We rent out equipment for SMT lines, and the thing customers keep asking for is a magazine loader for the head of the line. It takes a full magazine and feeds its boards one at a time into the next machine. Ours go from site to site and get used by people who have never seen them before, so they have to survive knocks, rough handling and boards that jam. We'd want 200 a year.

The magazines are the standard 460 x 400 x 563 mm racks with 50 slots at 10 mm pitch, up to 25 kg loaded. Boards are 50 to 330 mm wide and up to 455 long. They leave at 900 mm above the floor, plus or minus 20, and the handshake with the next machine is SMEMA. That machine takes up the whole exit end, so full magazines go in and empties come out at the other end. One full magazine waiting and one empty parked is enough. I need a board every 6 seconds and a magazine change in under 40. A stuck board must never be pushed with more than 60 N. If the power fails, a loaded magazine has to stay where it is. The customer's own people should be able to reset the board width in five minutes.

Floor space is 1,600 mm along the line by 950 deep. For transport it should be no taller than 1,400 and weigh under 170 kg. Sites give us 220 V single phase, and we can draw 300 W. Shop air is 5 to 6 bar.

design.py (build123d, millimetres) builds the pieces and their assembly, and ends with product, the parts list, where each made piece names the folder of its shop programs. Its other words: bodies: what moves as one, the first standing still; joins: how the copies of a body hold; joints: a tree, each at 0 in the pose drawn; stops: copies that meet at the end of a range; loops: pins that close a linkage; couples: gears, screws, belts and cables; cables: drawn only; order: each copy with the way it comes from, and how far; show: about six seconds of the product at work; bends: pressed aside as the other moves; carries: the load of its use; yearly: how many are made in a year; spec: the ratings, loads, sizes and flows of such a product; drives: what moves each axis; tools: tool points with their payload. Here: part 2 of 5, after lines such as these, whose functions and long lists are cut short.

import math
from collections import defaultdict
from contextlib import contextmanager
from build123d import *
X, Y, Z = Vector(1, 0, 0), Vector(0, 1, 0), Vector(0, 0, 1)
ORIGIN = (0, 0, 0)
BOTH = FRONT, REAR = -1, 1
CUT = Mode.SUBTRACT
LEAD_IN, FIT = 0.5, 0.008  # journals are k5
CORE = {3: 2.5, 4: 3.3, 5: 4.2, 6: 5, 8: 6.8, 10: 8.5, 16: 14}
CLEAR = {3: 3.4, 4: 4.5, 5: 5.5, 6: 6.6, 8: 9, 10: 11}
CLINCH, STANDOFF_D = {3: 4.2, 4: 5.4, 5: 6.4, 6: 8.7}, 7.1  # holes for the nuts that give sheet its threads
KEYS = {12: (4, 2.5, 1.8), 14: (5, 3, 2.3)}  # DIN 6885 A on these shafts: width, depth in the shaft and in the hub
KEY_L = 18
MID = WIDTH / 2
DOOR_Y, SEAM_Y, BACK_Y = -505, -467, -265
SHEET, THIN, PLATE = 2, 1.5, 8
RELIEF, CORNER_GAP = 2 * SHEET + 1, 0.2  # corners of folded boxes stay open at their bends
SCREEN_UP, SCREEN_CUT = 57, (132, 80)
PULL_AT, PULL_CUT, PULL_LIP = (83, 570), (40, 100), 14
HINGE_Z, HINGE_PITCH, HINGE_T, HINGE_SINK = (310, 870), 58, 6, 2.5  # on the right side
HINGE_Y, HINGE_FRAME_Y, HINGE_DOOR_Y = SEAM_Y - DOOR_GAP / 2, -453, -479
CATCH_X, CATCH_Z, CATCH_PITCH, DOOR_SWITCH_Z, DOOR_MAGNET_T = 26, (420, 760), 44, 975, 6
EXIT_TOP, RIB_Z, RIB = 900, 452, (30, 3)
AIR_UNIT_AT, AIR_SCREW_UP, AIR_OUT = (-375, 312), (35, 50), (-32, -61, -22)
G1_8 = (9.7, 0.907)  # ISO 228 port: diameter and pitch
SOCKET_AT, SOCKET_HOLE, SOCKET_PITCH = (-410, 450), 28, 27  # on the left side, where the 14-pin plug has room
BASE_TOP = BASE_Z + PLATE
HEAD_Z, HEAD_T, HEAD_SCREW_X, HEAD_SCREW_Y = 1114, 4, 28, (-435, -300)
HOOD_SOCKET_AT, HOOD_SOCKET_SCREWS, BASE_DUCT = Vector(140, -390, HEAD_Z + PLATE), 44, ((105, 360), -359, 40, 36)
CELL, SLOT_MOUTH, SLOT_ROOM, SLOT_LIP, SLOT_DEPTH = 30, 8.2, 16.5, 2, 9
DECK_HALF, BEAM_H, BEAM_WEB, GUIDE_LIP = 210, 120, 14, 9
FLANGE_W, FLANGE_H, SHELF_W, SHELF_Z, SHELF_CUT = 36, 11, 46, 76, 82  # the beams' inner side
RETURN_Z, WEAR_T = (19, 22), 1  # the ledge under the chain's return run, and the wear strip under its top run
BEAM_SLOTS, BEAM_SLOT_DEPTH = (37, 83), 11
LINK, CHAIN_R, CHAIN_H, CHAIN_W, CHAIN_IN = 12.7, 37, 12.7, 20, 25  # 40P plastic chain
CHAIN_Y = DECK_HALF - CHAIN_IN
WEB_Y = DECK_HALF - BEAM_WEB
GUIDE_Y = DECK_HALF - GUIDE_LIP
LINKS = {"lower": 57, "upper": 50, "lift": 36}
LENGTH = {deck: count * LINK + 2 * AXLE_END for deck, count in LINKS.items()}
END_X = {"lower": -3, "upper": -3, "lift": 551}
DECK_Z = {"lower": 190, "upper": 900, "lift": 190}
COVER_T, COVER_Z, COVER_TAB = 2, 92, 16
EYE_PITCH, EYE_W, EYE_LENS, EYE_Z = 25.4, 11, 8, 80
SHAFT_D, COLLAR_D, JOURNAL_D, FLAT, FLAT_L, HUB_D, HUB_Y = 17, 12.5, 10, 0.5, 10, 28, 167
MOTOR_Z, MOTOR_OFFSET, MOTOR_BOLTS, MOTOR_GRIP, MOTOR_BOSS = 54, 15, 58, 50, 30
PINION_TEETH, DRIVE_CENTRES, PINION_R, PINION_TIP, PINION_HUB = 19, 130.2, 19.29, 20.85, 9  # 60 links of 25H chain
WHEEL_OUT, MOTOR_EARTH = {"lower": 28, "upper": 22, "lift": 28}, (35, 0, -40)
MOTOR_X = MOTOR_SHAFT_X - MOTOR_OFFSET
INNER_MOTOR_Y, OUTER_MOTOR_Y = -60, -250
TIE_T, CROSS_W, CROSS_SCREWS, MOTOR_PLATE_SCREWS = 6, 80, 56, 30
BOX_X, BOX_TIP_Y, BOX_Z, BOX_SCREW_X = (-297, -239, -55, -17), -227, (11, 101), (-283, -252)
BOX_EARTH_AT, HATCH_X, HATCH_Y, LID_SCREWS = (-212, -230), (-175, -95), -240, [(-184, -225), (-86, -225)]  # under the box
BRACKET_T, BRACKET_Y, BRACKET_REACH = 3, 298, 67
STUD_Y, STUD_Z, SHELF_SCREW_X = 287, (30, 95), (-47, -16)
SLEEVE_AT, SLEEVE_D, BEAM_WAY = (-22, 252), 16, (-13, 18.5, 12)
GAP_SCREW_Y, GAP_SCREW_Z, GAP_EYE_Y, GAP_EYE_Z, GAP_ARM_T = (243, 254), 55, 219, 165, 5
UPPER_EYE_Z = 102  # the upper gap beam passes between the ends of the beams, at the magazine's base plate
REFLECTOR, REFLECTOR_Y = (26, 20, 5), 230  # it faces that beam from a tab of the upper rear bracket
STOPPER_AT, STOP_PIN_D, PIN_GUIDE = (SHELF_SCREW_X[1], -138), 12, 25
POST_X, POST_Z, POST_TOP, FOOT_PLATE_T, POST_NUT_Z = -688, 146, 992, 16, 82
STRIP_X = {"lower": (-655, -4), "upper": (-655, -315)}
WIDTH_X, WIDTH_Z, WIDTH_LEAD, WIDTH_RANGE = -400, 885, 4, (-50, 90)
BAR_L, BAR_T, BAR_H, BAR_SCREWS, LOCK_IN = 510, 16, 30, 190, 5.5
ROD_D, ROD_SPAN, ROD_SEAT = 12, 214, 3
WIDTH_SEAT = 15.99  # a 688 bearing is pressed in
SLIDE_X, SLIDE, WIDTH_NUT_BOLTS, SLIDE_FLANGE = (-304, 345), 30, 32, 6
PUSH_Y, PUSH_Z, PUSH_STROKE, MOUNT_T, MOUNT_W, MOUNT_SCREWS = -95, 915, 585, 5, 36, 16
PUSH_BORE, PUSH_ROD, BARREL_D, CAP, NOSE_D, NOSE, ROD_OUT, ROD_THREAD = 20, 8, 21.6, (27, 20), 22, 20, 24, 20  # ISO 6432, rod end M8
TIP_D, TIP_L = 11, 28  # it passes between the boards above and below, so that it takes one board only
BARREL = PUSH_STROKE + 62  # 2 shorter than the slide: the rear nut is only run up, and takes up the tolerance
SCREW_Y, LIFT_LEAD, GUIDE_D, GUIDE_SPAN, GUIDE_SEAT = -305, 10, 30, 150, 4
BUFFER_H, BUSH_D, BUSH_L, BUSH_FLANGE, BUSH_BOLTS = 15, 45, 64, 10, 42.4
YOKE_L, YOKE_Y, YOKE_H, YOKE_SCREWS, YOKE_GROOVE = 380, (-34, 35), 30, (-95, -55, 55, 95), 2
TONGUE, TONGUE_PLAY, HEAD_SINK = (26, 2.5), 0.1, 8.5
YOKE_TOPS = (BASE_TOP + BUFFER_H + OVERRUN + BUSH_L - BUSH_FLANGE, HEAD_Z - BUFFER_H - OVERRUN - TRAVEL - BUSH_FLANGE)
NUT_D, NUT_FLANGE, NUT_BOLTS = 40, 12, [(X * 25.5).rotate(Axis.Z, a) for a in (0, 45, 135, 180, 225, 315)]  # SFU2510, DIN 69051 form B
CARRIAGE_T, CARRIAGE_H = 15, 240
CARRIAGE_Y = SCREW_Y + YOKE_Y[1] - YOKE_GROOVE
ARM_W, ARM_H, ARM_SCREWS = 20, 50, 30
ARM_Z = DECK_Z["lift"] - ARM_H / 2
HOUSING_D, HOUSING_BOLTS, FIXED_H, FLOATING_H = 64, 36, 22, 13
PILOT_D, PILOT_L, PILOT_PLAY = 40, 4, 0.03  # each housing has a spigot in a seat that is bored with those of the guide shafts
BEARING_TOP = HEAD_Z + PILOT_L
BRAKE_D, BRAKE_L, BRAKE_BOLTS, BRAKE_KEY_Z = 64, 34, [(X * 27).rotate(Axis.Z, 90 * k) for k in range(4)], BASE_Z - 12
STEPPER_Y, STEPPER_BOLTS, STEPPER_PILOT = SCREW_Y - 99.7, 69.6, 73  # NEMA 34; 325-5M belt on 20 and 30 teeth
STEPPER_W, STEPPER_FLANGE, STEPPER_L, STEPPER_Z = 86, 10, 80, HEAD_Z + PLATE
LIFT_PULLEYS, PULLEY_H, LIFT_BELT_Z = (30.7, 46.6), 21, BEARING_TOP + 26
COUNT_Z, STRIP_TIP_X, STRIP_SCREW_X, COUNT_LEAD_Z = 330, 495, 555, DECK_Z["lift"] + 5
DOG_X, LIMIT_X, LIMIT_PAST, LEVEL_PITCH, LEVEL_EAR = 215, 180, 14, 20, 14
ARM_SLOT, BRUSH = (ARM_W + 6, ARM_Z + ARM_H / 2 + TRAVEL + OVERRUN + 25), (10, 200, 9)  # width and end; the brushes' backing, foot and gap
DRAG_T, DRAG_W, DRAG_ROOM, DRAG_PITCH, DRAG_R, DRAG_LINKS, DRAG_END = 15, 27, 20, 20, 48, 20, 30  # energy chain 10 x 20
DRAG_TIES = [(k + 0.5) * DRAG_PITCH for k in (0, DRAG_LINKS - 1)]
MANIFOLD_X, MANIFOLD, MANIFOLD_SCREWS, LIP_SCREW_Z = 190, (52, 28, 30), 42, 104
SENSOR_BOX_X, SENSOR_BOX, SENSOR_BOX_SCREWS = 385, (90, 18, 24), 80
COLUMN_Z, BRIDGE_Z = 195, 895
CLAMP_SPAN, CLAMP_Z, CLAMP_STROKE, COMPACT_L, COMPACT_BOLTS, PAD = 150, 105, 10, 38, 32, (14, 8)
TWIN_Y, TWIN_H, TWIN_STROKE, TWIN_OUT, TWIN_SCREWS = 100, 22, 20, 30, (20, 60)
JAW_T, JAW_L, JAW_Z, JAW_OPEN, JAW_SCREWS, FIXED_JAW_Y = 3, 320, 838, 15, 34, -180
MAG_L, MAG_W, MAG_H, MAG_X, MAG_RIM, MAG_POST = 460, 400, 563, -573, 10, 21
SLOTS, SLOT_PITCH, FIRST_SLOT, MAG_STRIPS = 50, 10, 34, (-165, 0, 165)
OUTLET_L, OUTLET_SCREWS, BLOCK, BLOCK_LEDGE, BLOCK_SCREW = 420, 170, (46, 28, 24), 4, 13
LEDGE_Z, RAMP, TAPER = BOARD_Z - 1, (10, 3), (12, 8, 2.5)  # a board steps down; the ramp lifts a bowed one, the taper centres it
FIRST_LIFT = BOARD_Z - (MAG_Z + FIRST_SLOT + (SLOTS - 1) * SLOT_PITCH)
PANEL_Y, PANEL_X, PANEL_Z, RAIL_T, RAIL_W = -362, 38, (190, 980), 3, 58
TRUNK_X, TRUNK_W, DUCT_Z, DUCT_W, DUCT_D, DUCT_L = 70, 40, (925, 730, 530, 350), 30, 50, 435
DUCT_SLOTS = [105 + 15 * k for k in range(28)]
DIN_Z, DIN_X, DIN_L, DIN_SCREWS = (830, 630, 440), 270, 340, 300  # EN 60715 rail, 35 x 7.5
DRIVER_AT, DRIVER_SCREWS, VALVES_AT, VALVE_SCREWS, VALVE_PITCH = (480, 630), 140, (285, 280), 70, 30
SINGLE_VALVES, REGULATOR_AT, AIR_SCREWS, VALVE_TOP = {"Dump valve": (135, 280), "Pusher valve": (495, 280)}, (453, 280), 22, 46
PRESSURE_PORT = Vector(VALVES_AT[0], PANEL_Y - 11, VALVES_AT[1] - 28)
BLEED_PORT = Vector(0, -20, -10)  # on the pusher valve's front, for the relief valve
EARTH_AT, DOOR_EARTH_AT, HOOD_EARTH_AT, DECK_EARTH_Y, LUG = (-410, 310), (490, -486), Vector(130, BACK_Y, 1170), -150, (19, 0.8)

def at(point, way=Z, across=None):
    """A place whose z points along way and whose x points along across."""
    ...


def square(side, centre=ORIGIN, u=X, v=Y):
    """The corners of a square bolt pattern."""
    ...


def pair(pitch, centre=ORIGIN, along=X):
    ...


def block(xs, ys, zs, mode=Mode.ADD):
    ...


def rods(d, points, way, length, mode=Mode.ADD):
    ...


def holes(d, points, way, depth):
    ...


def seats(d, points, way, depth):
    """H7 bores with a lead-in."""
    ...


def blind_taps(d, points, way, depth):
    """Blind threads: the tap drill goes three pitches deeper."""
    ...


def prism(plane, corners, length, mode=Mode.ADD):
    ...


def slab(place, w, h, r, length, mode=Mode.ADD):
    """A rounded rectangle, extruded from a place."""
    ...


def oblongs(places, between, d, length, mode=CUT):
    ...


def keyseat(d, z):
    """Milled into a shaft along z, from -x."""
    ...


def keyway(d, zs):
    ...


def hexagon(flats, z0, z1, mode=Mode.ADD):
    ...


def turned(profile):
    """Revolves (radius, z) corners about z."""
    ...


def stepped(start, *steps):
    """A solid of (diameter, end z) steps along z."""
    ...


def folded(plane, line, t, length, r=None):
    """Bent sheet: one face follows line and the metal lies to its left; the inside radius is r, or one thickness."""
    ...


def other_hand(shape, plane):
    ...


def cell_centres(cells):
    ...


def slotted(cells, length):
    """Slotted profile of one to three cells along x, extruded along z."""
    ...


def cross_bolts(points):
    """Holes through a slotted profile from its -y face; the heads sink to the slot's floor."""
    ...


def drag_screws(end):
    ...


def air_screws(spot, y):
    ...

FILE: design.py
def make_drive_box():
    """Carries the upper gearmotor and guards its chain; it slides in the beam's slots to tension it. A hatch underneath opens on the chain."""
    toe, left, knee, tip = BOX_X
    face, low, high = OUTER_MOTOR_Y, *BOX_Z
    foot, motor = [(toe, -DECK_HALF - SHEET), (left, -DECK_HALF - SHEET)], (MOTOR_X, face, MOTOR_Z)
    start, root = left + SHEET + CORNER_GAP, face + RELIEF
    corner, slope = Vector(tip, BOX_TIP_Y), Vector(tip - knee, BOX_TIP_Y - face).normalized()
    with BuildPart() as p:
        folded(Plane.XY.offset(low + RELIEF), [(left, root), (left, face), (knee, face), corner - slope * RELIEF], SHEET, high - low - 2 * RELIEF)
        folded(Plane.XY.offset(low + 19), [corner - slope * 10, corner, (tip, -DECK_HALF - 1)], SHEET,
               high - low - 19 - RELIEF)  # over the pusher's lines
        folded(Plane.XY.offset(low), [*foot, (left, root)], SHEET, high - low)
        folded(Plane.YZ.offset(left + RELIEF), [(-DECK_HALF, high), (face, high), (face, low), (-DECK_HALF, low)], SHEET, knee - left - 2 * RELIEF)
        for z in (low, high - SHEET):
            prism(Plane.XY.offset(z), [(start, root), (knee + 8, root), (tip, BOX_TIP_Y), (tip, -DECK_HALF), (start, -DECK_HALF)], SHEET)
        for xs, y in (((tip - 8, tip), face), (HATCH_X, HATCH_Y)):
            block(xs, (y, -DECK_HALF), (low, low + SHEET), CUT)
        holes(CLINCH[4], [(*c, low) for c in LID_SCREWS], Z, SHEET)
        holes(MOTOR_BOSS + 0.4, [Vector(motor) + X * MOTOR_OFFSET], Y, SHEET)
        holes(CLEAR[5], square(MOTOR_BOLTS, motor, v=Z), Y, SHEET)
        holes(CLEAR[6], [(x, -DECK_HALF, z) for x in BOX_SCREW_X for z in BEAM_SLOTS], -Y, SHEET)
        holes(6, [(*BOX_EARTH_AT, low)], Z, SHEET)
    return p.part


def make_drive_box_lid():
    with BuildPart() as p:
        block((LID_SCREWS[0][0] - 8, LID_SCREWS[1][0] + 8), (HATCH_Y - 3, -DECK_HALF - 1), (-SHEET, 0))
        fillet(p.edges().filter_by(Axis.Z), 3)
        holes(CLEAR[4], LID_SCREWS, -Z, SHEET)
    return p.part


def reflector_tab():
    """Folded out of the upright's inner corner, over a relief slot."""
    t, low = BRACKET_T, 2 * UPPER_EYE_Z - BEAM_H
    root = REFLECTOR_Y + 2.5 * t
    block((-t, 0), (DECK_HALF, root), (low, BEAM_H), CUT)
    folded(Plane.XY.offset(low), [(-t, root), (-t, REFLECTOR_Y), (REFLECTOR[1] - t, REFLECTOR_Y)], t, BEAM_H - low)
    oblongs([at((0, DECK_HALF, low - t / 2), -X)], 2 * (root - DECK_HALF), t, t)
    fillet(edges().filter_by(Axis.Y).group_by(Axis.X)[-1], 3)
    fillet(edges().filter_by(Axis.X).sort_by_distance((0, DECK_HALF, low - t))[0], 3)


def bracket(deck, side):
    """A deck's beam lies on the shelf; flush studs hold the upright on the frame."""
    t, inner = BRACKET_T, DECK_HALF - FLANGE_W
    with BuildPart() as p:
        folded(Plane.XZ.offset(-BRACKET_Y), [(-BRACKET_REACH, -t), (0, -t), (0, BEAM_H)], t, BRACKET_Y - inner)
        block((-8, 0), (inner, DECK_HALF + 0.5), (-t, BEAM_H), CUT)
        prism(Plane.XY.offset(-t), [(-BRACKET_REACH, 238), (-18, BRACKET_Y), (-BRACKET_REACH, BRACKET_Y)], t, CUT)
        fillet(p.edges().filter_by(Axis.X).group_by(Axis.Z)[-1], 3)
        holes(6, [(0, STUD_Y, z) for z in STUD_Z], -X, t)
        holes(7, [(END_X["lower"] + x, CHAIN_Y, 0) for x in SHELF_SCREW_X], -Z, t)
        if deck == "lower":
            holes(CLEAR[4], [(0, y, GAP_SCREW_Z) for y in GAP_SCREW_Y], -X, t)
        if (deck, side) == ("upper", FRONT):
            holes(3, pair(EYE_PITCH, (0, GAP_EYE_Y, UPPER_EYE_Z), Z), -X, t)
        if (deck, side) == ("upper", REAR):
            reflector_tab()
        if side == FRONT:
            holes(SLEEVE_D, [(*SLEEVE_AT, 0)], -Z, t)
    return p.part if side == REAR else other_hand(p.part, Plane.XZ)


def make_lower_front_bracket():
    return bracket("lower", FRONT)


def make_lower_rear_bracket():
    return bracket("lower", REAR)


def make_upper_front_bracket():
    return bracket("upper", FRONT)


def make_upper_rear_bracket():
    return bracket("upper", REAR)


def make_gap_sensor_arm():
    near, far, top = GAP_EYE_Y - 6, GAP_EYE_Y + 6, GAP_EYE_Z + 19
    with BuildPart() as p:
        prism(Plane.YZ.offset(-GAP_ARM_T / 2), [(near, GAP_SCREW_Z - 9), (GAP_SCREW_Y[1] + 7, GAP_SCREW_Z - 9), (GAP_SCREW_Y[1] + 7, GAP_SCREW_Z + 9),
                                                (far, GAP_SCREW_Z + 9), (far, top), (near, top)], GAP_ARM_T)
        fillet(p.edges().filter_by(Axis.X), 2)
        holes(4, [(-GAP_ARM_T / 2, y, GAP_SCREW_Z) for y in GAP_SCREW_Y], X, GAP_ARM_T)
        holes(3, pair(EYE_PITCH, (-GAP_ARM_T / 2, GAP_EYE_Y, GAP_EYE_Z), Z), X, GAP_ARM_T)
    return p.part


def make_stopper_tie():
    with BuildPart() as p:
        slab(at(ORIGIN), 28, 2 * WEB_Y - 1, 2, TIE_T)
        holes(6, pair(2 * CHAIN_Y, along=Y), Z, TIE_T)
        holes(4, pair(COMPACT_BOLTS, (0, STOPPER_AT[1], 0), Y), Z, TIE_T)
    return p.part


def make_stop_pin():
    r, top = STOP_PIN_D / 2, COVER_Z - FLANGE_H - TIE_T - COMPACT_L
    with BuildPart() as p:
        turned([(0, 0), (r, 0), (r, top - 1), (r - 1, top), (0, top)])
        blind_taps(5, [ORIGIN], Z, 8)
    return p.part


def make_pin_guide():
    """Takes the magazine's push off the stopper's piston rod."""
    with BuildPart() as p:
        block((-21, 21), (-PIN_GUIDE / 2, PIN_GUIDE / 2), (0, PIN_GUIDE))
        holes(STOP_PIN_D + 0.2, [ORIGIN], Z, PIN_GUIDE)
        holes(CLEAR[4], pair(COMPACT_BOLTS), Z, PIN_GUIDE)
    return p.part


def post_bolts():
    return [(x, DECK_Z[deck] + z - POST_Z) for x in cell_centres(2) for deck in ("lower", "upper") for z in BEAM_SLOTS]


def make_post():
    with BuildPart() as p:
        slotted(2, POST_TOP - POST_Z)
        cross_bolts(post_bolts())
        holes(6, pair(CELL), Z, 18)
    return p.part


def make_foot_plate():
    with BuildPart() as p:
        block((-CELL, CELL), (-CELL / 2, CELL / 2), (-FOOT_PLATE_T, 0))
        holes(16, [ORIGIN], -Z, FOOT_PLATE_T)
        holes(CLEAR[6], pair(CELL), -Z, FOOT_PLATE_T)
        holes(10.5, pair(CELL, (0, 0, -FOOT_PLATE_T)), Z, 6.5)
    return p.part


# ---------------------------------------------------------------- width setting and pusher

def make_width_bar():
    """y runs inward from its outer face. The rear bar takes the lock screw."""
    inner = Y * BAR_T
    with BuildPart() as p:
        block((-BAR_L / 2, BAR_L / 2), (0, BAR_T), (-BAR_H / 2, BAR_H / 2))
        seats(WIDTH_SEAT, [inner], -Y, 5)
        holes(13, [inner], -Y, 6)
        holes(8.5, [inner], -Y, BAR_T)
        seats(ROD_D, pair(2 * ROD_SPAN, inner), -Y, ROD_SEAT)
        holes(CLEAR[6], pair(2 * ROD_SPAN), Y, BAR_T)
        holes(11, pair(2 * ROD_SPAN), Y, 6)
        holes(CLEAR[5], pair(2 * BAR_SCREWS, (0, BAR_T / 2, -BAR_H / 2)), Z, BAR_H)
        holes(4, [(0, LOCK_IN, -BAR_H / 2)], Z, BAR_H / 2)
    return p.part


def guide(d, length, thread):
    with BuildPart() as p:
        Cylinder(d / 2, length)
        chamfer(p.edges().filter_by(GeomType.CIRCLE), LEAD_IN)
        for end in BOTH:
            blind_taps(thread, [Z * (end * length / 2)], Z * -end, 2 * thread + 3)
    return p.part


def make_width_rod():
    return guide(ROD_D, 2 * (DECK_HALF - BAR_T + ROD_SEAT), 6)


def make_pusher_slide():
    back = Y * (SLIDE / 2)
    with BuildPart() as p:
        block(SLIDE_X, (-SLIDE / 2, SLIDE / 2), (-SLIDE / 2, SLIDE / 2))
        seats(21, pair(2 * ROD_SPAN, back), -Y, SLIDE)  # seats of LMH12UU bushings
        seats(22, [back], -Y, SLIDE)  # seat of the SFU1204 nut
        blind_taps(4, [c for x in (-ROD_SPAN, 0, ROD_SPAN) for c in pair(WIDTH_NUT_BOLTS, back + X * x)], -Y, 10)
        for x, way in zip(SLIDE_X, (X, -X)):
            blind_taps(5, pair(MOUNT_SCREWS, (x, 0, 0), Y), way, 13)
    return p.part


def make_cylinder_plate():
    rise = PUSH_Z - WIDTH_Z
    with BuildPart() as p:
        slab(at((0, 0, rise / 2), X), MOUNT_W, MOUNT_W + rise, 3, MOUNT_T)
        holes(NOSE_D + 0.3, [(0, 0, rise)], X, MOUNT_T)  # ISO 6432 nose, M22 x 1.5
        holes(CLEAR[5], pair(MOUNT_SCREWS, along=Y), X, MOUNT_T)
    return p.part


def make_pusher_tip():
    """It takes the M8 x 20 rod end of ISO 6432, and is screwed home against the rod's end face."""
    r = TIP_D / 2
    with BuildPart() as p:
        turned([(0, 0), (r, 0), (r, TIP_L - LEAD_IN), (r - LEAD_IN, TIP_L), (0, TIP_L)])
        blind_taps(PUSH_ROD, [ORIGIN], Z, ROD_THREAD)
    return p.part


# ---------------------------------------------------------------- lift, clamps and outlet, for the most part

def make_guide_shaft():
    return guide(GUIDE_D, HEAD_Z - BASE_TOP + 2 * GUIDE_SEAT, 10)


def housing(height, pilot, *bore):
    """A ring with a spigot on z = 0, and a seat of 35 for 7202 or 6202 bearings that opens through it."""
    r = (PILOT_D - PILOT_PLAY) / 2
    turned([(HOUSING_D / 2, -height), (HOUSING_D / 2, 0), (r, 0), (r, pilot - LEAD_IN), (r - LEAD_IN, pilot), (18, pilot),
            (17.5, pilot - LEAD_IN), *bore])


def make_fixed_housing():
    """The spigot stops short, so that the top plate bears on the outer rings."""
    with BuildPart() as p:
        housing(FIXED_H, PILOT_L - 0.5, (17.5, PILOT_L - 22), (14.5, PILOT_L - 22), (14.5, -FIXED_H))
        blind_taps(6, square(HOUSING_BOLTS), -Z, 15)
    return p.part


def make_floating_housing():
    with BuildPart() as p:
        housing(FLOATING_H, PILOT_L, (17.5, LEAD_IN - FLOATING_H), (18, -FLOATING_H))
        holes(CLEAR[6], square(HOUSING_BOLTS), -Z, FLOATING_H)
    return p.part


def make_yoke():
    """Two bushing seats and the nut's seat, bored in one set-up from the milled tongue that beds in the carriage plate; z = 0 is its top."""
    (front, back), length = YOKE_Y, (-YOKE_L / 2, YOKE_L / 2)
    with BuildPart() as p:
        block(length, (front, back - TONGUE[1]), (-YOKE_H, 0))
        block(length, (0, back), [(s * TONGUE[0] - YOKE_H) / 2 for s in BOTH])
        seats(BUSH_D, pair(2 * GUIDE_SPAN), -Z, YOKE_H)
        seats(NUT_D, [(0, 0, -YOKE_H)], Z, YOKE_H)
        blind_taps(6, [c for centre in pair(2 * GUIDE_SPAN) for c in square(BUSH_BOLTS, centre)], -Z, 15)
        blind_taps(6, [c - Z * YOKE_H for c in NUT_BOLTS], Z, 15)
        blind_taps(8, [(x, back, -YOKE_H / 2) for x in YOKE_SCREWS], -Y, 20)
        blind_taps(8, [(x - MID, front, -YOKE_H / 2) for x in (DOG_X, LIMIT_X)], Y, 22)
    return p.part


def arm_screws(y):
    return [c for s in BOTH for c in pair(ARM_SCREWS, (s * GUIDE_SPAN, y, ARM_Z), Z)]


def make_carriage_plate():
    with BuildPart() as p:
        block((-YOKE_L / 2, YOKE_L / 2), (0, CARRIAGE_T), (ARM_Z - ARM_H / 2, ARM_Z - ARM_H / 2 + CARRIAGE_H))
        for top in YOKE_TOPS:
            block((-YOKE_L / 2, YOKE_L / 2), (0, YOKE_GROOVE), [top + (s * (TONGUE[0] + TONGUE_PLAY) - YOKE_H) / 2 for s in BOTH], CUT)
            holes(CLEAR[8], [(x, 0, top - YOKE_H / 2) for x in YOKE_SCREWS], Y, CARRIAGE_T)
            holes(15, [(x, CARRIAGE_T, top - YOKE_H / 2) for x in YOKE_SCREWS], -Y, HEAD_SINK)
        holes(CLEAR[8], arm_screws(0), Y, CARRIAGE_T)
        holes(15, arm_screws(0), Y, HEAD_SINK)
        holes(6, [(GUIDE_SPAN, 0, COUNT_LEAD_Z)], Y, CARRIAGE_T)  # the slot counter's lead leaves the guard on top of the arm
        blind_taps(3, pair(LEVEL_PITCH, (YOKE_L / 2, CARRIAGE_T / 2, COUNT_Z), Z), -X, 8)
    return p.part


def make_carriage_arm():
    root = CARRIAGE_Y + CARRIAGE_T
    with BuildPart() as p:
        block((-ARM_W / 2, ARM_W / 2), (root, DECK_HALF), (-ARM_H / 2, ARM_H / 2))
        blind_taps(8, pair(ARM_SCREWS, (0, root, 0), Z), Y, 22)
        holes(CLEAR[6], pair(2 * CHAIN_Y, (0, 0, ARM_H / 2), Y), -Z, ARM_H)
    return p.part


def column_bolts():
    return [(s * CELL, DECK_Z["lift"] + z - COLUMN_Z) for s in BOTH for z in BEAM_SLOTS]


def make_clamp_column():
    with BuildPart() as p:
        slotted(3, BRIDGE_Z - COLUMN_Z)
        cross_bolts(column_bolts())
        holes(6, pair(2 * CELL, (0, 0, BRIDGE_Z - COLUMN_Z)), -Z, 18)
    return p.part


def bridge_bolts():
    return [(s * CELL, z) for s in BOTH for z in (CELL / 2, 2 * DECK_HALF + 1.5 * CELL)]


def make_clamp_bridge():
    with BuildPart() as p:
        slotted(3, 2 * (DECK_HALF + CELL))
        cross_bolts(bridge_bolts())
    return p.part


def make_fixed_jaw():
    """Its flared tab leads a leaning magazine in."""
    start, low = -JAW_L / 2, JAW_Z - BRIDGE_Z
    with BuildPart() as p:
        folded(Plane.YZ.offset(start), [(FIXED_JAW_Y + 14, 0), (-GUIDE_Y - JAW_T, 0), (-GUIDE_Y - JAW_T, low)], JAW_T, JAW_L)
        folded(Plane.XY.offset(low), [(start + 5, -GUIDE_Y), (start - 15, -GUIDE_Y), (start - 40, -GUIDE_Y - 9)], JAW_T, 30)
        holes(CLEAR[6], pair(2 * CELL, (0, FIXED_JAW_Y, 0)), -Z, JAW_T)
    return p.part


def make_moving_jaw():
    """Two fingers reach past the rear column and hook behind the magazine's top plate."""
    root, tip, web, low = TWIN_Y + TWIN_OUT, MAG_W / 2 + JAW_OPEN, -38, JAW_Z - BRIDGE_Z
    with BuildPart() as p:
        folded(Plane.YZ.offset(-JAW_L / 2), [(root, -3), (root, web), (tip, web), (tip, low)], JAW_T, JAW_L)
        slab(at((0, tip, low)), JAW_L - 100, 80, 5, -low, CUT)
        holes(CLEAR[4], pair(JAW_SCREWS, (0, root, -TWIN_H / 2)), Y, JAW_T)
    return p.part


def make_clamp_pad():
    r, h = PAD[0] / 2, PAD[1]
    with BuildPart() as p:
        turned([(2.5, 0), (r, 0), (r, h - 1), (r - 1, h), (2.5, h)])
    return p.part


def strip_screws(y=0):
    return [(STRIP_SCREW_X, y, COUNT_Z + FIRST_LIFT + k * (SLOTS - 1) * SLOT_PITCH / 2) for k in range(3)]


def make_counting_strip():
    """One gap for each of the magazine's slots."""
    first = COUNT_Z + FIRST_LIFT
    with BuildPart() as p:
        block((STRIP_TIP_X, STRIP_SCREW_X + 8), (0, THIN), (first - 15, first + (SLOTS - 1) * SLOT_PITCH + 15))
        with Locations(*[(STRIP_TIP_X, 0, first + k * SLOT_PITCH) for k in range(SLOTS)]):
            Box(20, 4 * THIN, 4, mode=CUT)
        oblongs([at(c, Y, Z) for c in strip_screws()], 8, CLEAR[4], THIN)
    return p.part


def make_outlet_rail():
    with BuildPart() as p:
        slotted(1, OUTLET_L)
    return p.part


def make_outlet_block():
    """The board's edge runs along y = 0, on the ledge. Both ends are alike, so that one piece serves front and rear."""
    half, back, top, ledge = BLOCK[0] / 2, BLOCK_LEDGE - BLOCK[1], BLOCK[2], LEDGE_Z - EXIT_TOP
    wall = [(half, -TAPER[2]), (half - TAPER[0], -TAPER[2]), (half - TAPER[0] - TAPER[1], 0)]
    floor = [(half, 0), (half, ledge - RAMP[1]), (half - RAMP[0], ledge)]
    with BuildPart() as p:
        prism(Plane.XZ.offset(-BLOCK_LEDGE), floor + [(-x, z) for x, z in floor[::-1]], BLOCK[1])
        prism(Plane.XY, [(-half, back), (half, back), *wall, *[(-x, y) for x, y in wall[::-1]]], top)
        holes(CLEAR[6], [(0, -BLOCK_SCREW, top)], -Z, top)
        holes(11, [(0, -BLOCK_SCREW, top)], -Z, 6.5)
    return p.part


# ---------------------------------------------------------------- standard parts, to their catalogue sizes

def cap_screw(d, length):
    head, key = {3: (5.5, 2.5), 4: (7, 3), 5: (8.5, 4), 6: (10, 5), 8: (13, 6), 10: (16, 8)}[d]
    with BuildPart() as p:
        stepped(-length, (d, 0), (head, d))
        hexagon(key, 0.45 * d, d, CUT)
    return p.part


def button_screw(d, length):
    head, key, h = *{3: (5.7, 2), 4: (7.6, 2.5), 6: (10.5, 4)}[d], 0.55 * d
    with BuildPart() as p:
        stepped(-length, (d, 0), (head, h))
        fillet(p.edges().sort_by(Axis.Z)[-1], 0.85 * h)
        hexagon(key, 0.4 * h, h, CUT)
    return p.part


def set_screw(d, length):
    with BuildPart() as p:
        stepped(-length, (d, 0))
        hexagon(d / 2, -1.5, 0, CUT)
    return p.part


def nut(d, flats, height):
    with BuildPart() as p:
        hexagon(flats, 0, height)
        holes(d, [ORIGIN], Z, height)
    return p.part


def nyloc(d, flats, height, collar):
    with BuildPart() as p:
        hexagon(flats, 0, height)
        stepped(height, (0.9 * flats, height + collar))
        holes(d, [ORIGIN], Z, height + collar)
    return p.part


def clinch_nut(d):
    with BuildPart() as p:
        stepped(-0.9, (CLINCH[d], 0), {3: (6.3, 1.5), 4: (7.9, 2), 5: (8.7, 2), 6: (11, 4)}[d])
        Cylinder(d / 2, 10, mode=CUT)
    return p.part


def key(d):
    """It lies along x, on z = 0."""
    width = KEYS[d][0]
    with BuildPart() as p:
        oblongs([at(ORIGIN)], KEY_L - width, width, width, Mode.ADD)
    return p.part


def ring(bore, outside, height):
    with BuildPart() as p:
        turned([(bore / 2, 0), (outside / 2, 0), (outside / 2, height), (bore / 2, height)])
    return p.part


def make_stud():
    with BuildPart() as p:
        stepped(0, (6, 16))
    return p.part


def make_drag_chain_end():
    """Its floor lies on x = 0, and the chain goes on from z = 0. The lines are tied to its comb."""
    with BuildPart() as p:
        block((0, DRAG_T), (-DRAG_W / 2, DRAG_W / 2), (-DRAG_END, 0))
        block((2, DRAG_T), (-DRAG_ROOM / 2, DRAG_ROOM / 2), (-DRAG_END, 0), CUT)
        with Locations(*[(1, y, -DRAG_END - 4) for y in (-8, 0, 8)]):
            Box(2, 4, 8)
        holes(CLEAR[4], drag_screws(ORIGIN), X, 2)
    return p.part


def make_drag_chain():
    """The links that never leave the post."""
    length = DRAG_LINKS * DRAG_PITCH
    with BuildPart() as p:
        block((0, DRAG_T), (-DRAG_W / 2, DRAG_W / 2), (0, length))
        block((2, DRAG_T - 2), (-DRAG_ROOM / 2, DRAG_ROOM / 2), (0, length), CUT)
        joints = [k * DRAG_PITCH for k in range(1, DRAG_LINKS)]
        with Locations(*[(DRAG_T / 2, 0, z) for z in joints]):
            Box(DRAG_T, DRAG_ROOM, 6, mode=CUT)
        with Locations(*[(DRAG_T, 0, z) for z in joints]):
            Box(6, DRAG_W, 2, mode=CUT)
        for s in BOTH:
            holes(5, [(DRAG_T / 2, s * DRAG_W / 2, z) for z in joints], Y * -s, 1)
        holes(CLEAR[4], [Z * up for up in DRAG_TIES], X, 2)
        holes(8.5, [(DRAG_T, 0, up) for up in DRAG_TIES], -X, 2)
    return p.part


def make_slot_brush():
    """Its backing sticks beside the slot's edge, x = 0; the bristles of two leave less than a finger between them."""
    with BuildPart() as p:
        block((-BRUSH[0], (ARM_SLOT[0] - BRUSH[2]) / 2), (0, 1), (0, ARM_SLOT[1] - BRUSH[1]))
    return p.part


def wear_strip(deck):
    with BuildPart() as p:
        block((SHELF_CUT - LENGTH[deck], -SHELF_CUT), (-CHAIN_W / 2, CHAIN_W / 2), (-WEAR_T, 0))
    return p.part


def clip(width, height):
    """It sticks on z = 0, and cables pass through it along y."""
    with BuildPart() as p:
        block((-width / 2 - 3, width / 2 + 3), (-6, 6), (0, 1))
        block((-width / 2 - 1, width / 2 + 1), (-3, 3), (1, height + 2))
        block((-width / 2, width / 2), (-3, 3), (1, height + 1), CUT)
    return p.part


def make_slot_nut():
    """z = 0 is the profile's face, and x runs along the slot."""
    half = [(5, -7.2), (7.75, -4.5), (7.75, -SLOT_LIP), (3.9, -SLOT_LIP), (3.9, -0.5)]
    with BuildPart() as p:
        prism(Plane.YZ.offset(-7), half + [(-u, v) for u, v in half[::-1]], 14)
        holes(6, [ORIGIN], -Z, 8)
    return p.part


def slot_strip(deck):
    half = [(3.3, -1.6), (3.3, -BEAM_SLOT_DEPTH), (4, -BEAM_SLOT_DEPTH), (4, -5), (4.6, -SLOT_LIP), (SLOT_MOUTH / 2, -SLOT_LIP),
            (SLOT_MOUTH / 2, -0.8)]
    with BuildPart() as p:
        prism(Plane.YZ, half + [(-u, v) for u, v in half[::-1]], STRIP_X[deck][1] - STRIP_X[deck][0])
    return p.part

def make_post_cap():
    with BuildPart() as p:
        slab(at(ORIGIN), 2 * CELL, CELL, 2, 3)
        rods(CORE[6] + 0.09, pair(CELL), -Z, 5)
    return p.part


def make_foot_pad():
    with BuildPart() as p:
        turned([(0, 0), (40, 0), (40, 10), (24, 30), (0, 30)])
        fillet(p.edges().filter_by(GeomType.CIRCLE).sort_by(Axis.Z)[1:], 6)
    return p.part


def make_foot_stud():
    with BuildPart() as p:
        stepped(30, (32, 32), (16, 163))
        hexagon(22, 32, 43)
    return p.part


def grommet(hole, depth):
    with BuildPart() as p:
        stepped(-depth - 1.5, (hole + 2, -depth), (hole + 0.4, 0), (hole + 4, 1.5))
        Cylinder(hole / 2 - 0.75, 2 * depth + 4, mode=CUT)
    return p.part


def earth_lug(d):
    with BuildPart() as p:
        add(ring(d + 0.4, 2 * d, LUG[1]))
        block((d / 2 + 1, 12), (-2, 2), (0, LUG[1]))
        rods(4, [(LUG[0], 0, 2.2)], -X, 9)
    return p.part


def make_gland():
    with BuildPart() as p:
        stepped(-8, (16, 0), (15.2, 5.5), (21.2, 20), (17, 25))
        hexagon(19, 0, 3.5)
        holes(8, [(0, 0, -8)], Z, 33)
    return p.part


# ---------------------------------------------------------------- bought drives

def chain(deck):
    """A closed loop about y, from the drive sprocket at the origin toward -x."""
    between = LINKS[deck] * LINK
    with BuildPart() as p:
        for r, w, mode in ((CHAIN_R, CHAIN_W, Mode.ADD), (CHAIN_R - CHAIN_H, CHAIN_W, CUT), (CHAIN_R - 4, 8, CUT)):
            oblongs([at((-between / 2, -w / 2, 0), Y)], between, 2 * r, w, mode)
        with BuildSketch(Plane.XZ):
            with Locations(*[(-(k + 0.5) * LINK, s * CHAIN_R) for k in range(LINKS[deck]) for s in BOTH]):
                RegularPolygon(3, 4)
        extrude(amount=CHAIN_W, both=True, mode=CUT)
    return p.part


def sprocket_rim():
    stepped(-CHAIN_W / 2, (2 * (CHAIN_R - CHAIN_H), -3.5), (65, 3.5), (2 * (CHAIN_R - CHAIN_H), CHAIN_W / 2))
    with PolarLocations(LINK / 2 / math.sin(math.pi / 15), 15):
        Cylinder(4.1, CHAIN_W, mode=CUT)


def make_drive_sprocket():
    with BuildPart() as p:
        sprocket_rim()
        stepped(0, (HUB_D, 24))
        holes(SHAFT_D, [(0, 0, 24)], -Z, 40)
        holes(5, [(0, 0, CHAIN_Y - HUB_Y)], X, HUB_D)
    return p.part


def make_idler_sprocket():
    with BuildPart() as p:
        sprocket_rim()
        Cylinder(13.8 / 2, CHAIN_W, mode=CUT)
        for s in BOTH:
            holes(19.5, [Z * (3 * s)], Z * s, CHAIN_W)
    return p.part


def pinion(bore, hub):
    """Its set screw lies on z = 0, its teeth toward +z."""
    with BuildPart() as p:
        stepped(-4.6, (hub, PINION_HUB - 1.4), (2 * PINION_TIP, PINION_HUB + 1.4))
        with Locations(Z * PINION_HUB), PolarLocations(PINION_R + 0.4, PINION_TEETH, 180 / PINION_TEETH):
            Cylinder(2.1, 3, mode=CUT)
        Cylinder(bore / 2, 30, mode=CUT)
        holes(5, [ORIGIN], X, hub)
    return p.part


def make_roller_chain():
    """A loop round a pinion at the origin and another along x."""
    with BuildPart() as p:
        for r, w, mode in ((PINION_R + 3, 9, Mode.ADD), (PINION_R - 3, 9, CUT), (PINION_TIP, 3.2, CUT)):
            oblongs([at((DRIVE_CENTRES / 2, 0, -w / 2))], DRIVE_CENTRES, 2 * r, w, mode)
        with Locations(*[((k + 0.75) * LINK / 2, s * (PINION_R + 4.2)) for k in range(20) for s in BOTH]):
            Cylinder(2, 9, mode=CUT)
    return p.part


def pulley(d, teeth, bore, flanged):
    with BuildPart() as p:
        Cylinder(d / 2, PULLEY_H)
        with PolarLocations(d / 2, teeth, 180 / teeth):
            Cylinder(d / teeth, PULLEY_H, mode=CUT)
        if flanged:
            rods(d + 5, [(0, 0, -PULLEY_H / 2), (0, 0, PULLEY_H / 2 - 2.5)], Z, 2.5)
        Cylinder(bore / 2, PULLEY_H, mode=CUT)
        keyway(bore, (-PULLEY_H, PULLEY_H))
        holes(5, [ORIGIN], X, d)
    return p.part


def belt(first, second, between, width, back):
    """A loop round a pulley at the origin and another along x."""
    lean = (first - second) / 2 / between
    side = math.sqrt(1 - lean ** 2)
    with BuildPart() as p:
        with BuildSketch():
            for grow, mode in ((back, Mode.ADD), (0, CUT)):
                a, b = first / 2 + grow, second / 2 + grow
                with BuildLine():
                    near = ThreePointArc((a * lean, a * side), (-a, 0), (a * lean, -a * side))
                    far = ThreePointArc((between + b * lean, -b * side), (between + b, 0), (between + b * lean, b * side))
                    Line(near @ 1, far @ 0)
                    Line(far @ 1, near @ 0)
                make_face(mode=mode)
        extrude(amount=width / 2, both=True)
    return p.part


def make_gearmotor():
    """The gearhead's face is z = 0."""
    with BuildPart() as p:
        stepped(-122, (69, -MOTOR_GRIP))
        fillet(p.edges().sort_by(Axis.Z)[0], 4)
        slab(at((0, 0, -MOTOR_GRIP)), 70, 70, 5, MOTOR_GRIP)
        with Locations((0, 0, -112)):
            add(ring(67.5, 70, 1), mode=CUT)
        with Locations((0, 0, -122)):
            add(ring(38, 42, 1.5), mode=CUT)
            with PolarLocations(13, 8):
                Cylinder(1.2, 4, mode=CUT)
            with PolarLocations(26, 4, 45):
                Cylinder(1.5, 2, mode=CUT)
        holes(4, [MOTOR_EARTH], -X, 8)  # its bare earth terminal
        rods(MOTOR_BOSS, [(MOTOR_OFFSET, 0, 0)], Z, 3)
        holes(JOURNAL_D, [(MOTOR_OFFSET, 0, 3)], -Z, 25)
        holes(CLEAR[5], square(MOTOR_BOLTS), -Z, MOTOR_GRIP)
        rods(10, [(-25, -18, -58)], -X, 13)
    return p.part


def make_gearmotor_shaft():
    with BuildPart() as p:
        stepped(-22, (JOURNAL_D, 32))
        block((JOURNAL_D / 2 - FLAT, 6), (-5, 5), (8, 32), CUT)
    return p.part


def make_stepper():
    with BuildPart() as p:
        slab(at(ORIGIN, -Z), STEPPER_W, STEPPER_W, 4, STEPPER_L)
        with Locations(*square(STEPPER_W, Z * (-STEPPER_FLANGE - STEPPER_L / 2))):
            Box(30, 30, STEPPER_L, mode=CUT)
        stepped(0, (STEPPER_PILOT, 2))
        holes(14, [(0, 0, 2)], -Z, 62)
        holes(CLEAR[6], square(STEPPER_BOLTS), -Z, STEPPER_FLANGE)
    return p.part


def make_stepper_shaft():
    with BuildPart() as p:
        stepped(-60, (14, 37))
        block((7 - FLAT, 8), (-7, 7), (12, 37), CUT)
        keyseat(14, LIFT_BELT_Z - STEPPER_Z)
    return p.part


def make_lift_screw():
    """z is the height above the floor. Both ends are keyed: the upper for the pulley, the lower for the brake."""
    top = LIFT_BELT_Z + 12
    with BuildPart() as p:
        stepped(BRAKE_KEY_Z - 12, (12, BASE_TOP), (15 + FIT, BASE_TOP + 12), (20, BASE_TOP + 17), (25, BEARING_TOP - 30), (20, BEARING_TOP - 22),
                (15, LIFT_BELT_Z - PULLEY_H / 2), (12, top))
        block((6 - FLAT, 7), (-6, 6), (top - 19, top), CUT)
        for z in (BRAKE_KEY_Z, LIFT_BELT_Z):
            keyseat(12, z)
    return p.part


BRAKE_LEAD = (X * (BRAKE_D / 2)).rotate(Axis.Z, -30) - Z * (BRAKE_L - 8)


def make_lift_brake():
    """It hangs under z = 0, with the gap of its armature round it."""
    with BuildPart() as p:
        stepped(-BRAKE_L, (BRAKE_D, -15), (BRAKE_D - 2, -14), (BRAKE_D, 0))
        holes(26, [ORIGIN], -Z, BRAKE_L)
        holes(47, [(0, 0, -4)], -Z, 6)
        holes(CLEAR[4], BRAKE_BOLTS, -Z, BRAKE_L)
    return p.part


def make_brake_rotor():
    with BuildPart() as p:
        stepped(-22, (24, -10), (46, -4), (24, -2))
        holes(12, [ORIGIN], -Z, BRAKE_L)
        keyway(12, (-BRAKE_L, 0))
    return p.part


def make_lift_nut():
    with BuildPart() as p:
        stepped(-NUT_FLANGE, (62, 0), (NUT_D, 73))
        Box(64, 48, 150, mode=Mode.INTERSECT)
        holes(25, [(0, 0, -NUT_FLANGE)], Z, 85)
        holes(CLEAR[6], NUT_BOLTS, -Z, NUT_FLANGE)
    return p.part


def make_bearing_nut():
    with BuildPart() as p:
        stepped(0, (20, 3))
        hexagon(22, 3, 13)
        holes(15, [ORIGIN], Z, 13)
    return p.part


def make_lift_bushing():
    with BuildPart() as p:
        stepped(BUSH_FLANGE - BUSH_L, (BUSH_D, 0))
        slab(at(ORIGIN), 58, 58, 6, BUSH_FLANGE)
        holes(GUIDE_D, [(0, 0, BUSH_FLANGE)], -Z, BUSH_L)
        holes(CLEAR[6], square(BUSH_BOLTS), Z, BUSH_FLANGE)
        holes(11, square(BUSH_BOLTS, (0, 0, BUSH_FLANGE)), -Z, 6.1)
    return p.part


def make_width_screw():
    inner = DECK_HALF - BAR_T
    with BuildPart() as p:
        stepped(-DECK_HALF - 26, (8 + FIT, -inner), (10, 4 - inner), (12, inner - 4), (10, inner), (8 + FIT, DECK_HALF - 1))
        block((4 - FLAT, 5), (-4, 4), (-DECK_HALF - 26, -DECK_HALF - 4), CUT)
    return p.part


def cut_flange(bore, body, length, flange):
    """A ball nut or ball bushing whose flange has two flats and two holes."""
    with BuildPart() as p:
        stepped(flange - length, (body, 0), (42, flange))
        Box(50, SLIDE - 2, 80, mode=Mode.INTERSECT)
        holes(bore, [(0, 0, flange)], -Z, length)
        holes(CLEAR[4], pair(WIDTH_NUT_BOLTS), Z, flange)
    return p.part


def make_handwheel():
    with BuildPart() as p:
        turned([(4, 0), (13, 0), (13, 14), (30, 18), (30, 38), (14, 38), (12, 35), (0, 35), (0, 26), (4, 26)])
        fillet(p.edges().filter_by(GeomType.CIRCLE).group_by(SortBy.RADIUS)[-1], 3)
        rods(14, [(-20, 6, 37)], Z, 30)
        fillet(p.edges().sort_by(Axis.Z)[-1], 3)
        holes(4, [(0, 0, 8)], X, 14)
    return p.part


def make_lock_screw():
    with BuildPart() as p:
        stepped(0, (4, 15), (14, 22))
    return p.part


def make_stop_collar():
    with BuildPart() as p:
        add(ring(ROD_D, 22, 12))
        holes(6, [(0, 0, 6)], X, 12)
    return p.part


# ---------------------------------------------------------------- bought air parts

PUSHER_PORTS = [(0, CAP[0] / 2, -CAP[1] / 2), (0, CAP[0] / 2, CAP[1] / 2 - BARREL)]
COMPACT_SWITCH, TWIN_SWITCH = Pos(23, 0, -30), Pos(-18, -TWIN_H / 2 - 2, -50)
COMPACT_PORTS = [(9, 13, -12), (9, 13, 7 - COMPACT_L)]
TWIN_PORTS = [(28, 0, -12), (28, 0, -68)]


def make_pusher_cylinder():
    """The front shoulder is z = 0."""
    with BuildPart() as p:
        stepped(-BARREL - NOSE, (NOSE_D, -BARREL), (CAP[0], CAP[1] - BARREL), (BARREL_D, -CAP[1]), (CAP[0], 0), (NOSE_D, NOSE))
        holes(PUSH_BORE, [(0, 0, -23)], -Z, PUSH_STROKE + 16)
        holes(PUSH_ROD, [(0, 0, NOSE)], -Z, NOSE + 23)
        holes(G1_8[0], PUSHER_PORTS, -Y, 6)
    return p.part


def make_pusher_rod():
    with BuildPart() as p:
        stepped(-PUSH_STROKE - 39, (PUSH_BORE, -PUSH_STROKE - 23), (PUSH_ROD, ROD_OUT + ROD_THREAD))
    return p.part


def make_reed_switch():
    with BuildPart() as p:
        add(ring(BARREL_D, BARREL_D + 1.5, 8))
        block((-4, 4), (11, 19), (-8, 16))
    return p.part


def make_cylinder_switch():
    with BuildPart() as p:
        block((-2, 2), (-2, 2), (0, 22))
    return p.part


def make_compact_cylinder():
    with BuildPart() as p:
        slab(at(ORIGIN, -Z), 42, 26, 2, COMPACT_L)
        holes(20, [(0, 0, -11)], -Z, CLAMP_STROKE + 6)
        holes(8, [ORIGIN], -Z, 11)
        holes(CLEAR[4], pair(COMPACT_BOLTS), -Z, COMPACT_L)
        holes(5, COMPACT_PORTS, -Y, 5)
    return p.part


def make_compact_rod():
    with BuildPart() as p:
        stepped(-CLAMP_STROKE - 17, (20, -CLAMP_STROKE - 11), (8, 0), (5, 6))
    return p.part


def make_twin_cylinder():
    with BuildPart() as p:
        slab(at(ORIGIN, -Z), 56, TWIN_H, 2, 80)
        holes(16, pair(28, (0, 0, -25)), -Z, TWIN_STROKE + 8)
        holes(8, pair(28), -Z, 25)
        holes(CLEAR[6], [(0, TWIN_H / 2, -z) for z in TWIN_SCREWS], -Y, TWIN_H)
        holes(5, TWIN_PORTS, -X, 5)
    return p.part


def make_twin_rods():
    with BuildPart() as p:
        slab(at((0, 0, TWIN_OUT), -Z), 54, TWIN_H - 2, 2, 8)
        rods(8, pair(28, (0, 0, -25)), Z, TWIN_OUT + 17)
        rods(16, pair(28, (0, 0, -25)), -Z, 8)
        holes(4, pair(JAW_SCREWS, (0, 0, TWIN_OUT)), -Z, 8)
    return p.part


def speed_fitting(thread, body, height, up, reach):
    with BuildPart() as p:
        stepped(-4, (thread, 0), (body, height - 7), (4, height - 4), (8, height))
        rods(9, [(0, 0, up)], X, reach)
    return p.part


def make_air_unit():
    """Filter-regulator at +y, lubricator at -y, on a bracket against x = 0."""
    with BuildPart() as p:
        block((-2, 0), (-12, 12), (0, 58))
        block((-40, 0), (-8, 8), (-14, 20))
        for y in (23, -23):
            slab(at((-32, y, -25)), 40, 40, 7, 50 if y > 0 else 42)
        rods(29, [(-32, 23, 25)], Z, 42)
        rods(18, [(-32, -25, 17)], Z, 24)
        rods(24, [(-32, -25, 41)], Z, 16)
        rods(14, [(-50, 23, 0)], -X, 8)
        rods(42, [(-58, 23, 0)], -X, 20)
        holes(35, [(-78, 23, 0)], X, 2)
        rods(14, [(-32, -42, 0)], -Y, 26)
        rods(13, [(AIR_OUT[0], AIR_OUT[1], 0)], -Z, -AIR_OUT[2])
        rods(14, [(-32, 42, 0)], Y, 14)
        holes(8, [(-32, 56, 0)], -Y, 12)  # push-in inlet for 8 mm tube
        holes(CLEAR[4], [(0, 0, up) for up in AIR_SCREW_UP], -X, 2)
    return p.part


def make_air_bowl():
    with BuildPart() as p:
        stepped(-48, (32, 0))
        fillet(p.edges().sort_by(Axis.Z)[0], 8)
        rods(8, [(0, 0, -47)], -Z, 11)
        holes(27, [ORIGIN], -Z, 40)
    return p.part


def make_gauge_dial():
    with BuildPart() as p:
        stepped(0, (35, 1), (4, 1.8))
        with Locations((0, 0, 1)), PolarLocations(14, 11, -45, 297):
            Box(3, 0.6, 0.6, mode=CUT)
        block((-0.5, 0.5), (0, 12), (1, 1.5))
    return p.part


def manifold_port(gallery, k):
    """Ports -1, 0 and 1 of a gallery lie underneath, port 2 on top."""
    return Vector(0 if k == 2 else 12 * k, 14 + 4.5 * gallery, (MANIFOLD[2] / 2 + 2) * (1 if k == 2 else -1))


def make_air_manifold():
    w, d, h = MANIFOLD
    with BuildPart() as p:
        block((-w / 2, w / 2), (0, d), (-h / 2, h / 2))
        rods(8, [manifold_port(gallery, k) for gallery in BOTH for k in (-1, 0, 1)], Z, 2)
        rods(8, [manifold_port(gallery, 2) for gallery in BOTH], -Z, 2)
        holes(CLEAR[4], pair(MANIFOLD_SCREWS), Y, d)
    return p.part


def sensor_plug(k):
    return Vector(14 * k - 35, SENSOR_BOX[1] / 2, -SENSOR_BOX[2] / 2 - 18)


def make_sensor_box():
    """Its six keyed M8 plugs hang underneath."""
    w, d, h = SENSOR_BOX
    with BuildPart() as p:
        block((-w / 2, w / 2), (0, d), (-h / 2, h / 2))
        rods(9, [sensor_plug(k) for k in range(6)], Z, 18)
        holes(CLEAR[4], pair(SENSOR_BOX_SCREWS), Y, d)
    return p.part


def make_valve_block():
    with BuildPart() as p:
        block((-VALVE_SCREWS / 2 - 7, VALVE_SCREWS / 2 + 7), (-20, 0), (-28, 28))
        for centre in pair(VALVE_PITCH):
            block((centre.X - 9, centre.X + 9), (-47, -20), (-28, 22))
            slab(at((centre.X, -35, 22)), 20, 26, 3, VALVE_TOP - 22)
        holes(CLEAR[4], pair(VALVE_SCREWS), -Y, 20)
        holes(5, [PRESSURE_PORT - Vector(VALVES_AT[0], PANEL_Y, VALVES_AT[1])], Z, 5)
    return p.part


def make_single_valve(bleed=False):
    """The coil stands on top, the exhaust's silencer at the front."""
    with BuildPart() as p:
        block((-17, 17), (-20, 0), (-28, 20))
        slab(at((0, -15, 20)), 22, 28, 3, VALVE_TOP - 20)
        rods(11, [(0, -20, 6)], -Y, 18)
        if bleed:
            holes(G1_8[0], [BLEED_PORT], Y, 6)
        holes(CLEAR[4], air_screws((0, 0), 0), -Y, 20)
    return p.part


def make_pusher_regulator():
    """On its bracket, with a locking knob on top and a gauge at the front."""
    with BuildPart() as p:
        block((-17, 17), (-2, 0), (-28, 12))
        block((-12.5, 12.5), (-27, 0), (-12, 12))
        rods(20, [(0, -14, 12)], Z, 34)
        rods(26, [(0, -27, 0)], -Y, 14)
        holes(22, [(0, -41, 0)], Y, 1)
        holes(CLEAR[4], air_screws((0, 0), 0), -Y, 2)
    return p.part


def make_relief_valve():
    with BuildPart() as p:
        stepped(-4, (G1_8[0], 0), (13, 12), (10, 28))
    return p.part


def make_pressure_switch():
    with BuildPart() as p:
        stepped(-4, (5, 0), (12, 6), (18, 32))
    return p.part


# ---------------------------------------------------------------- bought electrics and door fittings

def make_din_rail():
    half = [(0, 13.5), (-6.5, 13.5), (-6.5, 17.5), (-7.5, 17.5), (-7.5, 12.5), (-1, 12.5)]
    with BuildPart() as p:
        prism(Plane.YZ.offset(-DIN_L / 2), half + [(y, -z) for y, z in half[::-1]], DIN_L)
        holes(CLEAR[4], pair(DIN_SCREWS), -Y, 1)
    return p.part


def din_device(w, h, d, poles):
    """A case that clips on the rail, with a row of terminal screws on each shoulder."""
    with BuildPart() as p:
        block((-w / 2, w / 2), (-7.5, 8 - d), (-h / 2, h / 2))
        block((-w / 2, w / 2), (8 - d, -d), (14 - h / 2, h / 2 - 14))
        for s in BOTH:
            prism(Plane.YZ.offset(-w / 2), [(-7.5, s * 17.5), (-6.5, s * 17.5), (-6.5, s * 17), (-4.5, s * 17.6), (-4.5, s * 19), (-7.5, s * 19)], w)
        holes(4, [(w * ((k + 0.5) / poles - 0.5), 8 - d, s * (h / 2 - 7)) for k in range(poles) for s in BOTH], Y, 4)
    return p.part


def make_stepper_driver():
    with BuildPart() as p:
        block((-26, 26), (-3, 0), (-75, 75))
        block((-26, 26), (-97, 0), (-63, 63))
        with Locations(*[(22, -12 - 9 * k, 0) for k in range(9)]):
            Box(16, 6, 126, mode=CUT)
        holes(CLEAR[4], pair(DRIVER_SCREWS, along=Z), -Y, 3)
    return p.part


def make_duct():
    start = TRUNK_X + TRUNK_W / 2
    with BuildPart() as p:
        block((start, start + DUCT_L), (-DUCT_D, 0), (-DUCT_W / 2, DUCT_W / 2))
        block((start, start + DUCT_L), (1.5 - DUCT_D, -1.5), (1.5 - DUCT_W / 2, DUCT_W / 2 - 1.5), CUT)
        with Locations(*[(x, -DUCT_D / 2 - 1, 0) for x in DUCT_SLOTS]):
            Box(10, DUCT_D - 8, DUCT_W, mode=CUT)
    return p.part


def make_trunk():
    span = (DUCT_Z[-1] - DUCT_W, DUCT_Z[0] + DUCT_W / 2 + 5)
    with BuildPart() as p:
        block((-TRUNK_W / 2, TRUNK_W / 2), (-DUCT_D, 0), span)
        block((1.5 - TRUNK_W / 2, TRUNK_W / 2 - 1.5), (1.5 - DUCT_D, -1.5), span, CUT)
        with Locations(*[(TRUNK_W / 2, -DUCT_D / 2, z) for z in DUCT_Z]):
            Box(6, DUCT_D - 3, DUCT_W - 3, mode=CUT)
    return p.part


def make_base_duct():
    xs, y, w, h = BASE_DUCT
    with BuildPart() as p:
        block(xs, (y - w / 2, y + w / 2), (-h, 0))
        block(xs, (y - w / 2 + 1.5, y + w / 2 - 1.5), (1.5 - h, -1.5), CUT)
    return p.part


HOOD_PLUG = [(-5, -14), (5, -11), (5, 11), (-5, 14)]  # it goes in one way only


def make_hood_socket():
    with BuildPart() as p:
        slab(at(ORIGIN), 16, HOOD_SOCKET_SCREWS + 10, 2, 3)
        slab(at(ORIGIN), 16, 34, 2, 18)
        prism(Plane.XY.offset(10), HOOD_PLUG, 8, CUT)
        holes(CLEAR[4], pair(HOOD_SOCKET_SCREWS, along=Y), Z, 3)
    return p.part


def make_hood_plug():
    with BuildPart() as p:
        prism(Plane.XY.offset(10), HOOD_PLUG, 8)
        slab(at((0, 0, 18)), 16, 34, 2, 16)
    return p.part


def make_touchscreen():
    with BuildPart() as p:
        slab(at(ORIGIN), 140, 88, 5, 6)
        slab(at((0, 0, 5)), 98, 58, 1, 1, CUT)
        slab(at(ORIGIN, -Z), SCREEN_CUT[0] - 0.6, SCREEN_CUT[1] - 0.6, 1, 28)
        for s in BOTH:  # spring clips behind the sheet
            edge = SCREEN_CUT[0] / 2
            prism(Plane.XZ.offset(-15), [(s * (edge - 1), -THIN), (s * (edge + 0.5), -THIN), (s * (edge - 1), -12)], 30)
    return p.part


def make_screen_glass():
    with BuildPart() as p:
        slab(at((0, 0, 5)), 98, 58, 1, 0.8)
    return p.part


def make_button_body():
    with BuildPart() as p:
        stepped(-42, (20, -14), (22, 0), (60, 0.8), (30, 10))
    return p.part


def make_mushroom():
    with BuildPart() as p:
        stepped(10, (32, 17), (40, 28))
        fillet(p.edges().sort_by(Axis.Z)[-1], 4)
    return p.part


def make_start_cap():
    with BuildPart() as p:
        stepped(10, (28, 15), (22, 17))
    return p.part


def make_line_socket():
    """Its square flange lies on z = 0."""
    with BuildPart() as p:
        slab(at(ORIGIN), 34, 34, 3, 3)
        stepped(-18, (SOCKET_HOLE - 0.6, 0), (26, 16))
        holes(22, [(0, 0, 16)], -Z, 10)
        holes(CLEAR[3], square(SOCKET_PITCH), Z, 3)
    return p.part


def make_mains_plug():
    with BuildPart() as p:
        prism(Plane.XY, [(-22, -18), (22, -18), (22, 2), (9, 24), (-9, 24), (-22, 2)], 22)
        fillet(p.edges().filter_by(Axis.Z), 6)
        rods(13, [(0, 24, 11)], Y, 18)
    return p.part


def make_plug_pin():
    with BuildPart() as p:
        block((-1, 1), (-3.2, 3.2), (-19, 0))
    return p.part


def make_photo_sensor():
    """It lies on z = 0 and looks along +y."""
    with BuildPart() as p:
        slab(at((0, -6, 0)), 32, 20, 1.5, EYE_W)
        rods(5, pair(8, (0, 4, EYE_LENS)), Y, 0.6)
        holes(CLEAR[3], pair(EYE_PITCH), Z, EYE_W)
    return p.part


def make_reflector():
    """It sticks on z = 0, and its prisms look along +z."""
    with BuildPart() as p:
        slab(at(ORIGIN), *REFLECTOR[:2], 1.5, REFLECTOR[2])
    return p.part


def make_level_sensor():
    with BuildPart() as p:
        slab(at((0, -LEVEL_EAR, 0)), 28, 12, 1.5, 4)
        slab(at(ORIGIN), 13, 20, 1.5, 10)
        holes(CLEAR[3], pair(LEVEL_PITCH, (0, -LEVEL_EAR, 0)), Z, 4)
    return p.part


def make_fork_sensor():
    with BuildPart() as p:
        slab(at(ORIGIN), 27, 14, 1.5, 4)
        block((-4, 4), (-7, 7), (0, 28))
        block((-4, 4), (-2.8, 2.8), (17, 28), CUT)
        holes(CLEAR[3], pair(LEVEL_PITCH), Z, 4)
    return p.part


def hinge_leaf(screw_y, knuckles):
    """A leaf of the door's hinge, whose pin is the z axis."""
    way = math.copysign(1, screw_y)
    block((-HINGE_T, 0), (way * (HINGE_T + 0.3), screw_y + way * 7), (-38, 38))
    for low, high in knuckles:
        stepped(low, (2 * HINGE_T - 1, high))
        block((-HINGE_T, 0), (way, way * 8), (low, high))
    holes(CLEAR[4], pair(HINGE_PITCH, (0, screw_y, 0), Z), -X, HINGE_T)
    holes(8.2, pair(HINGE_PITCH, (0, screw_y, 0), Z), -X, HINGE_SINK)


def make_frame_leaf():
    with BuildPart() as p:
        hinge_leaf(HINGE_FRAME_Y - HINGE_Y, [(-38, -15), (15, 38)])
        stepped(-15, (5, 15))
    return p.part


def make_door_leaf():
    with BuildPart() as p:
        hinge_leaf(HINGE_DOOR_Y - HINGE_Y, [(-15, 14.8)])
        Cylinder(2.55, 30, mode=CUT)
    return p.part


def make_door_pull():
    w, h = PULL_CUT
    with BuildPart() as p:
        slab(at(ORIGIN), w + 10, h + 12, 4, 3)
        slab(at(ORIGIN, -Z), w - 0.4, h - 0.4, 2, 18)
        slab(at((0, 0, 3), -Z), w - 5, h - 5, 3, 19, CUT)
        block((-w / 2, PULL_LIP - w / 2 + 2.5), (-h / 2, h / 2), (0.5, 3))  # the fingers hook behind this lip
        for s in BOTH:
            prism(Plane.XZ.offset(-15), [(s * (w / 2 - 1), -THIN), (s * (w / 2 + 0.5), -THIN), (s * (w / 2 - 1), -10)], 30)
    return p.part


def door_fitting(gap):
    """It stands on the side's front flange and ends this far from the shut door."""
    with BuildPart() as p:
        slab(at(ORIGIN), 14, CATCH_PITCH + 10, 2, 4)
        slab(at(ORIGIN), 14, 32, 2, SEAM_Y - DOOR_Y - THIN - gap)
        holes(CLEAR[3], pair(CATCH_PITCH, along=Y), Z, 4)
    return p.part


def make_door_magnet():
    with BuildPart() as p:
        slab(at(ORIGIN), 14, 32, 2, DOOR_MAGNET_T)
    return p.part


# ---------------------------------------------------------------- the magazine

def make_magazine_plate():
    with BuildPart() as p:
        slab(at(ORIGIN), MAG_L, MAG_W, 3, MAG_RIM)
        slab(at((0, 0, 1)), MAG_L - 14, MAG_W - 14, 22, MAG_RIM, CUT)
        slab(at(ORIGIN), 270, 330, 14, MAG_RIM - 1)
        slab(at(ORIGIN), 268, 328, 13, MAG_RIM - 2, CUT)
        for y in (-85, 45):
            slab(at((0, y + 20, 0)), 150, 80, 6, MAG_RIM, CUT)
        oblongs([at((s * 170, y, 0), Z, Y) for s in BOTH for y in range(-150, 151, 60)], 18, 7, 1)
        oblongs([at((s * 205, y, 0), Z, Y) for s in BOTH for y in (-130, 130)], 50, 6, 1)
        holes(9, [(s * 200, y, 0) for s in BOTH for y in (-60, 0, 60)], Z, 1)
    return p.part


def make_magazine_post():
    with BuildPart() as p:
        slab(at(ORIGIN), MAG_POST, MAG_POST, 2, MAG_H - 2 * MAG_RIM)
    return p.part
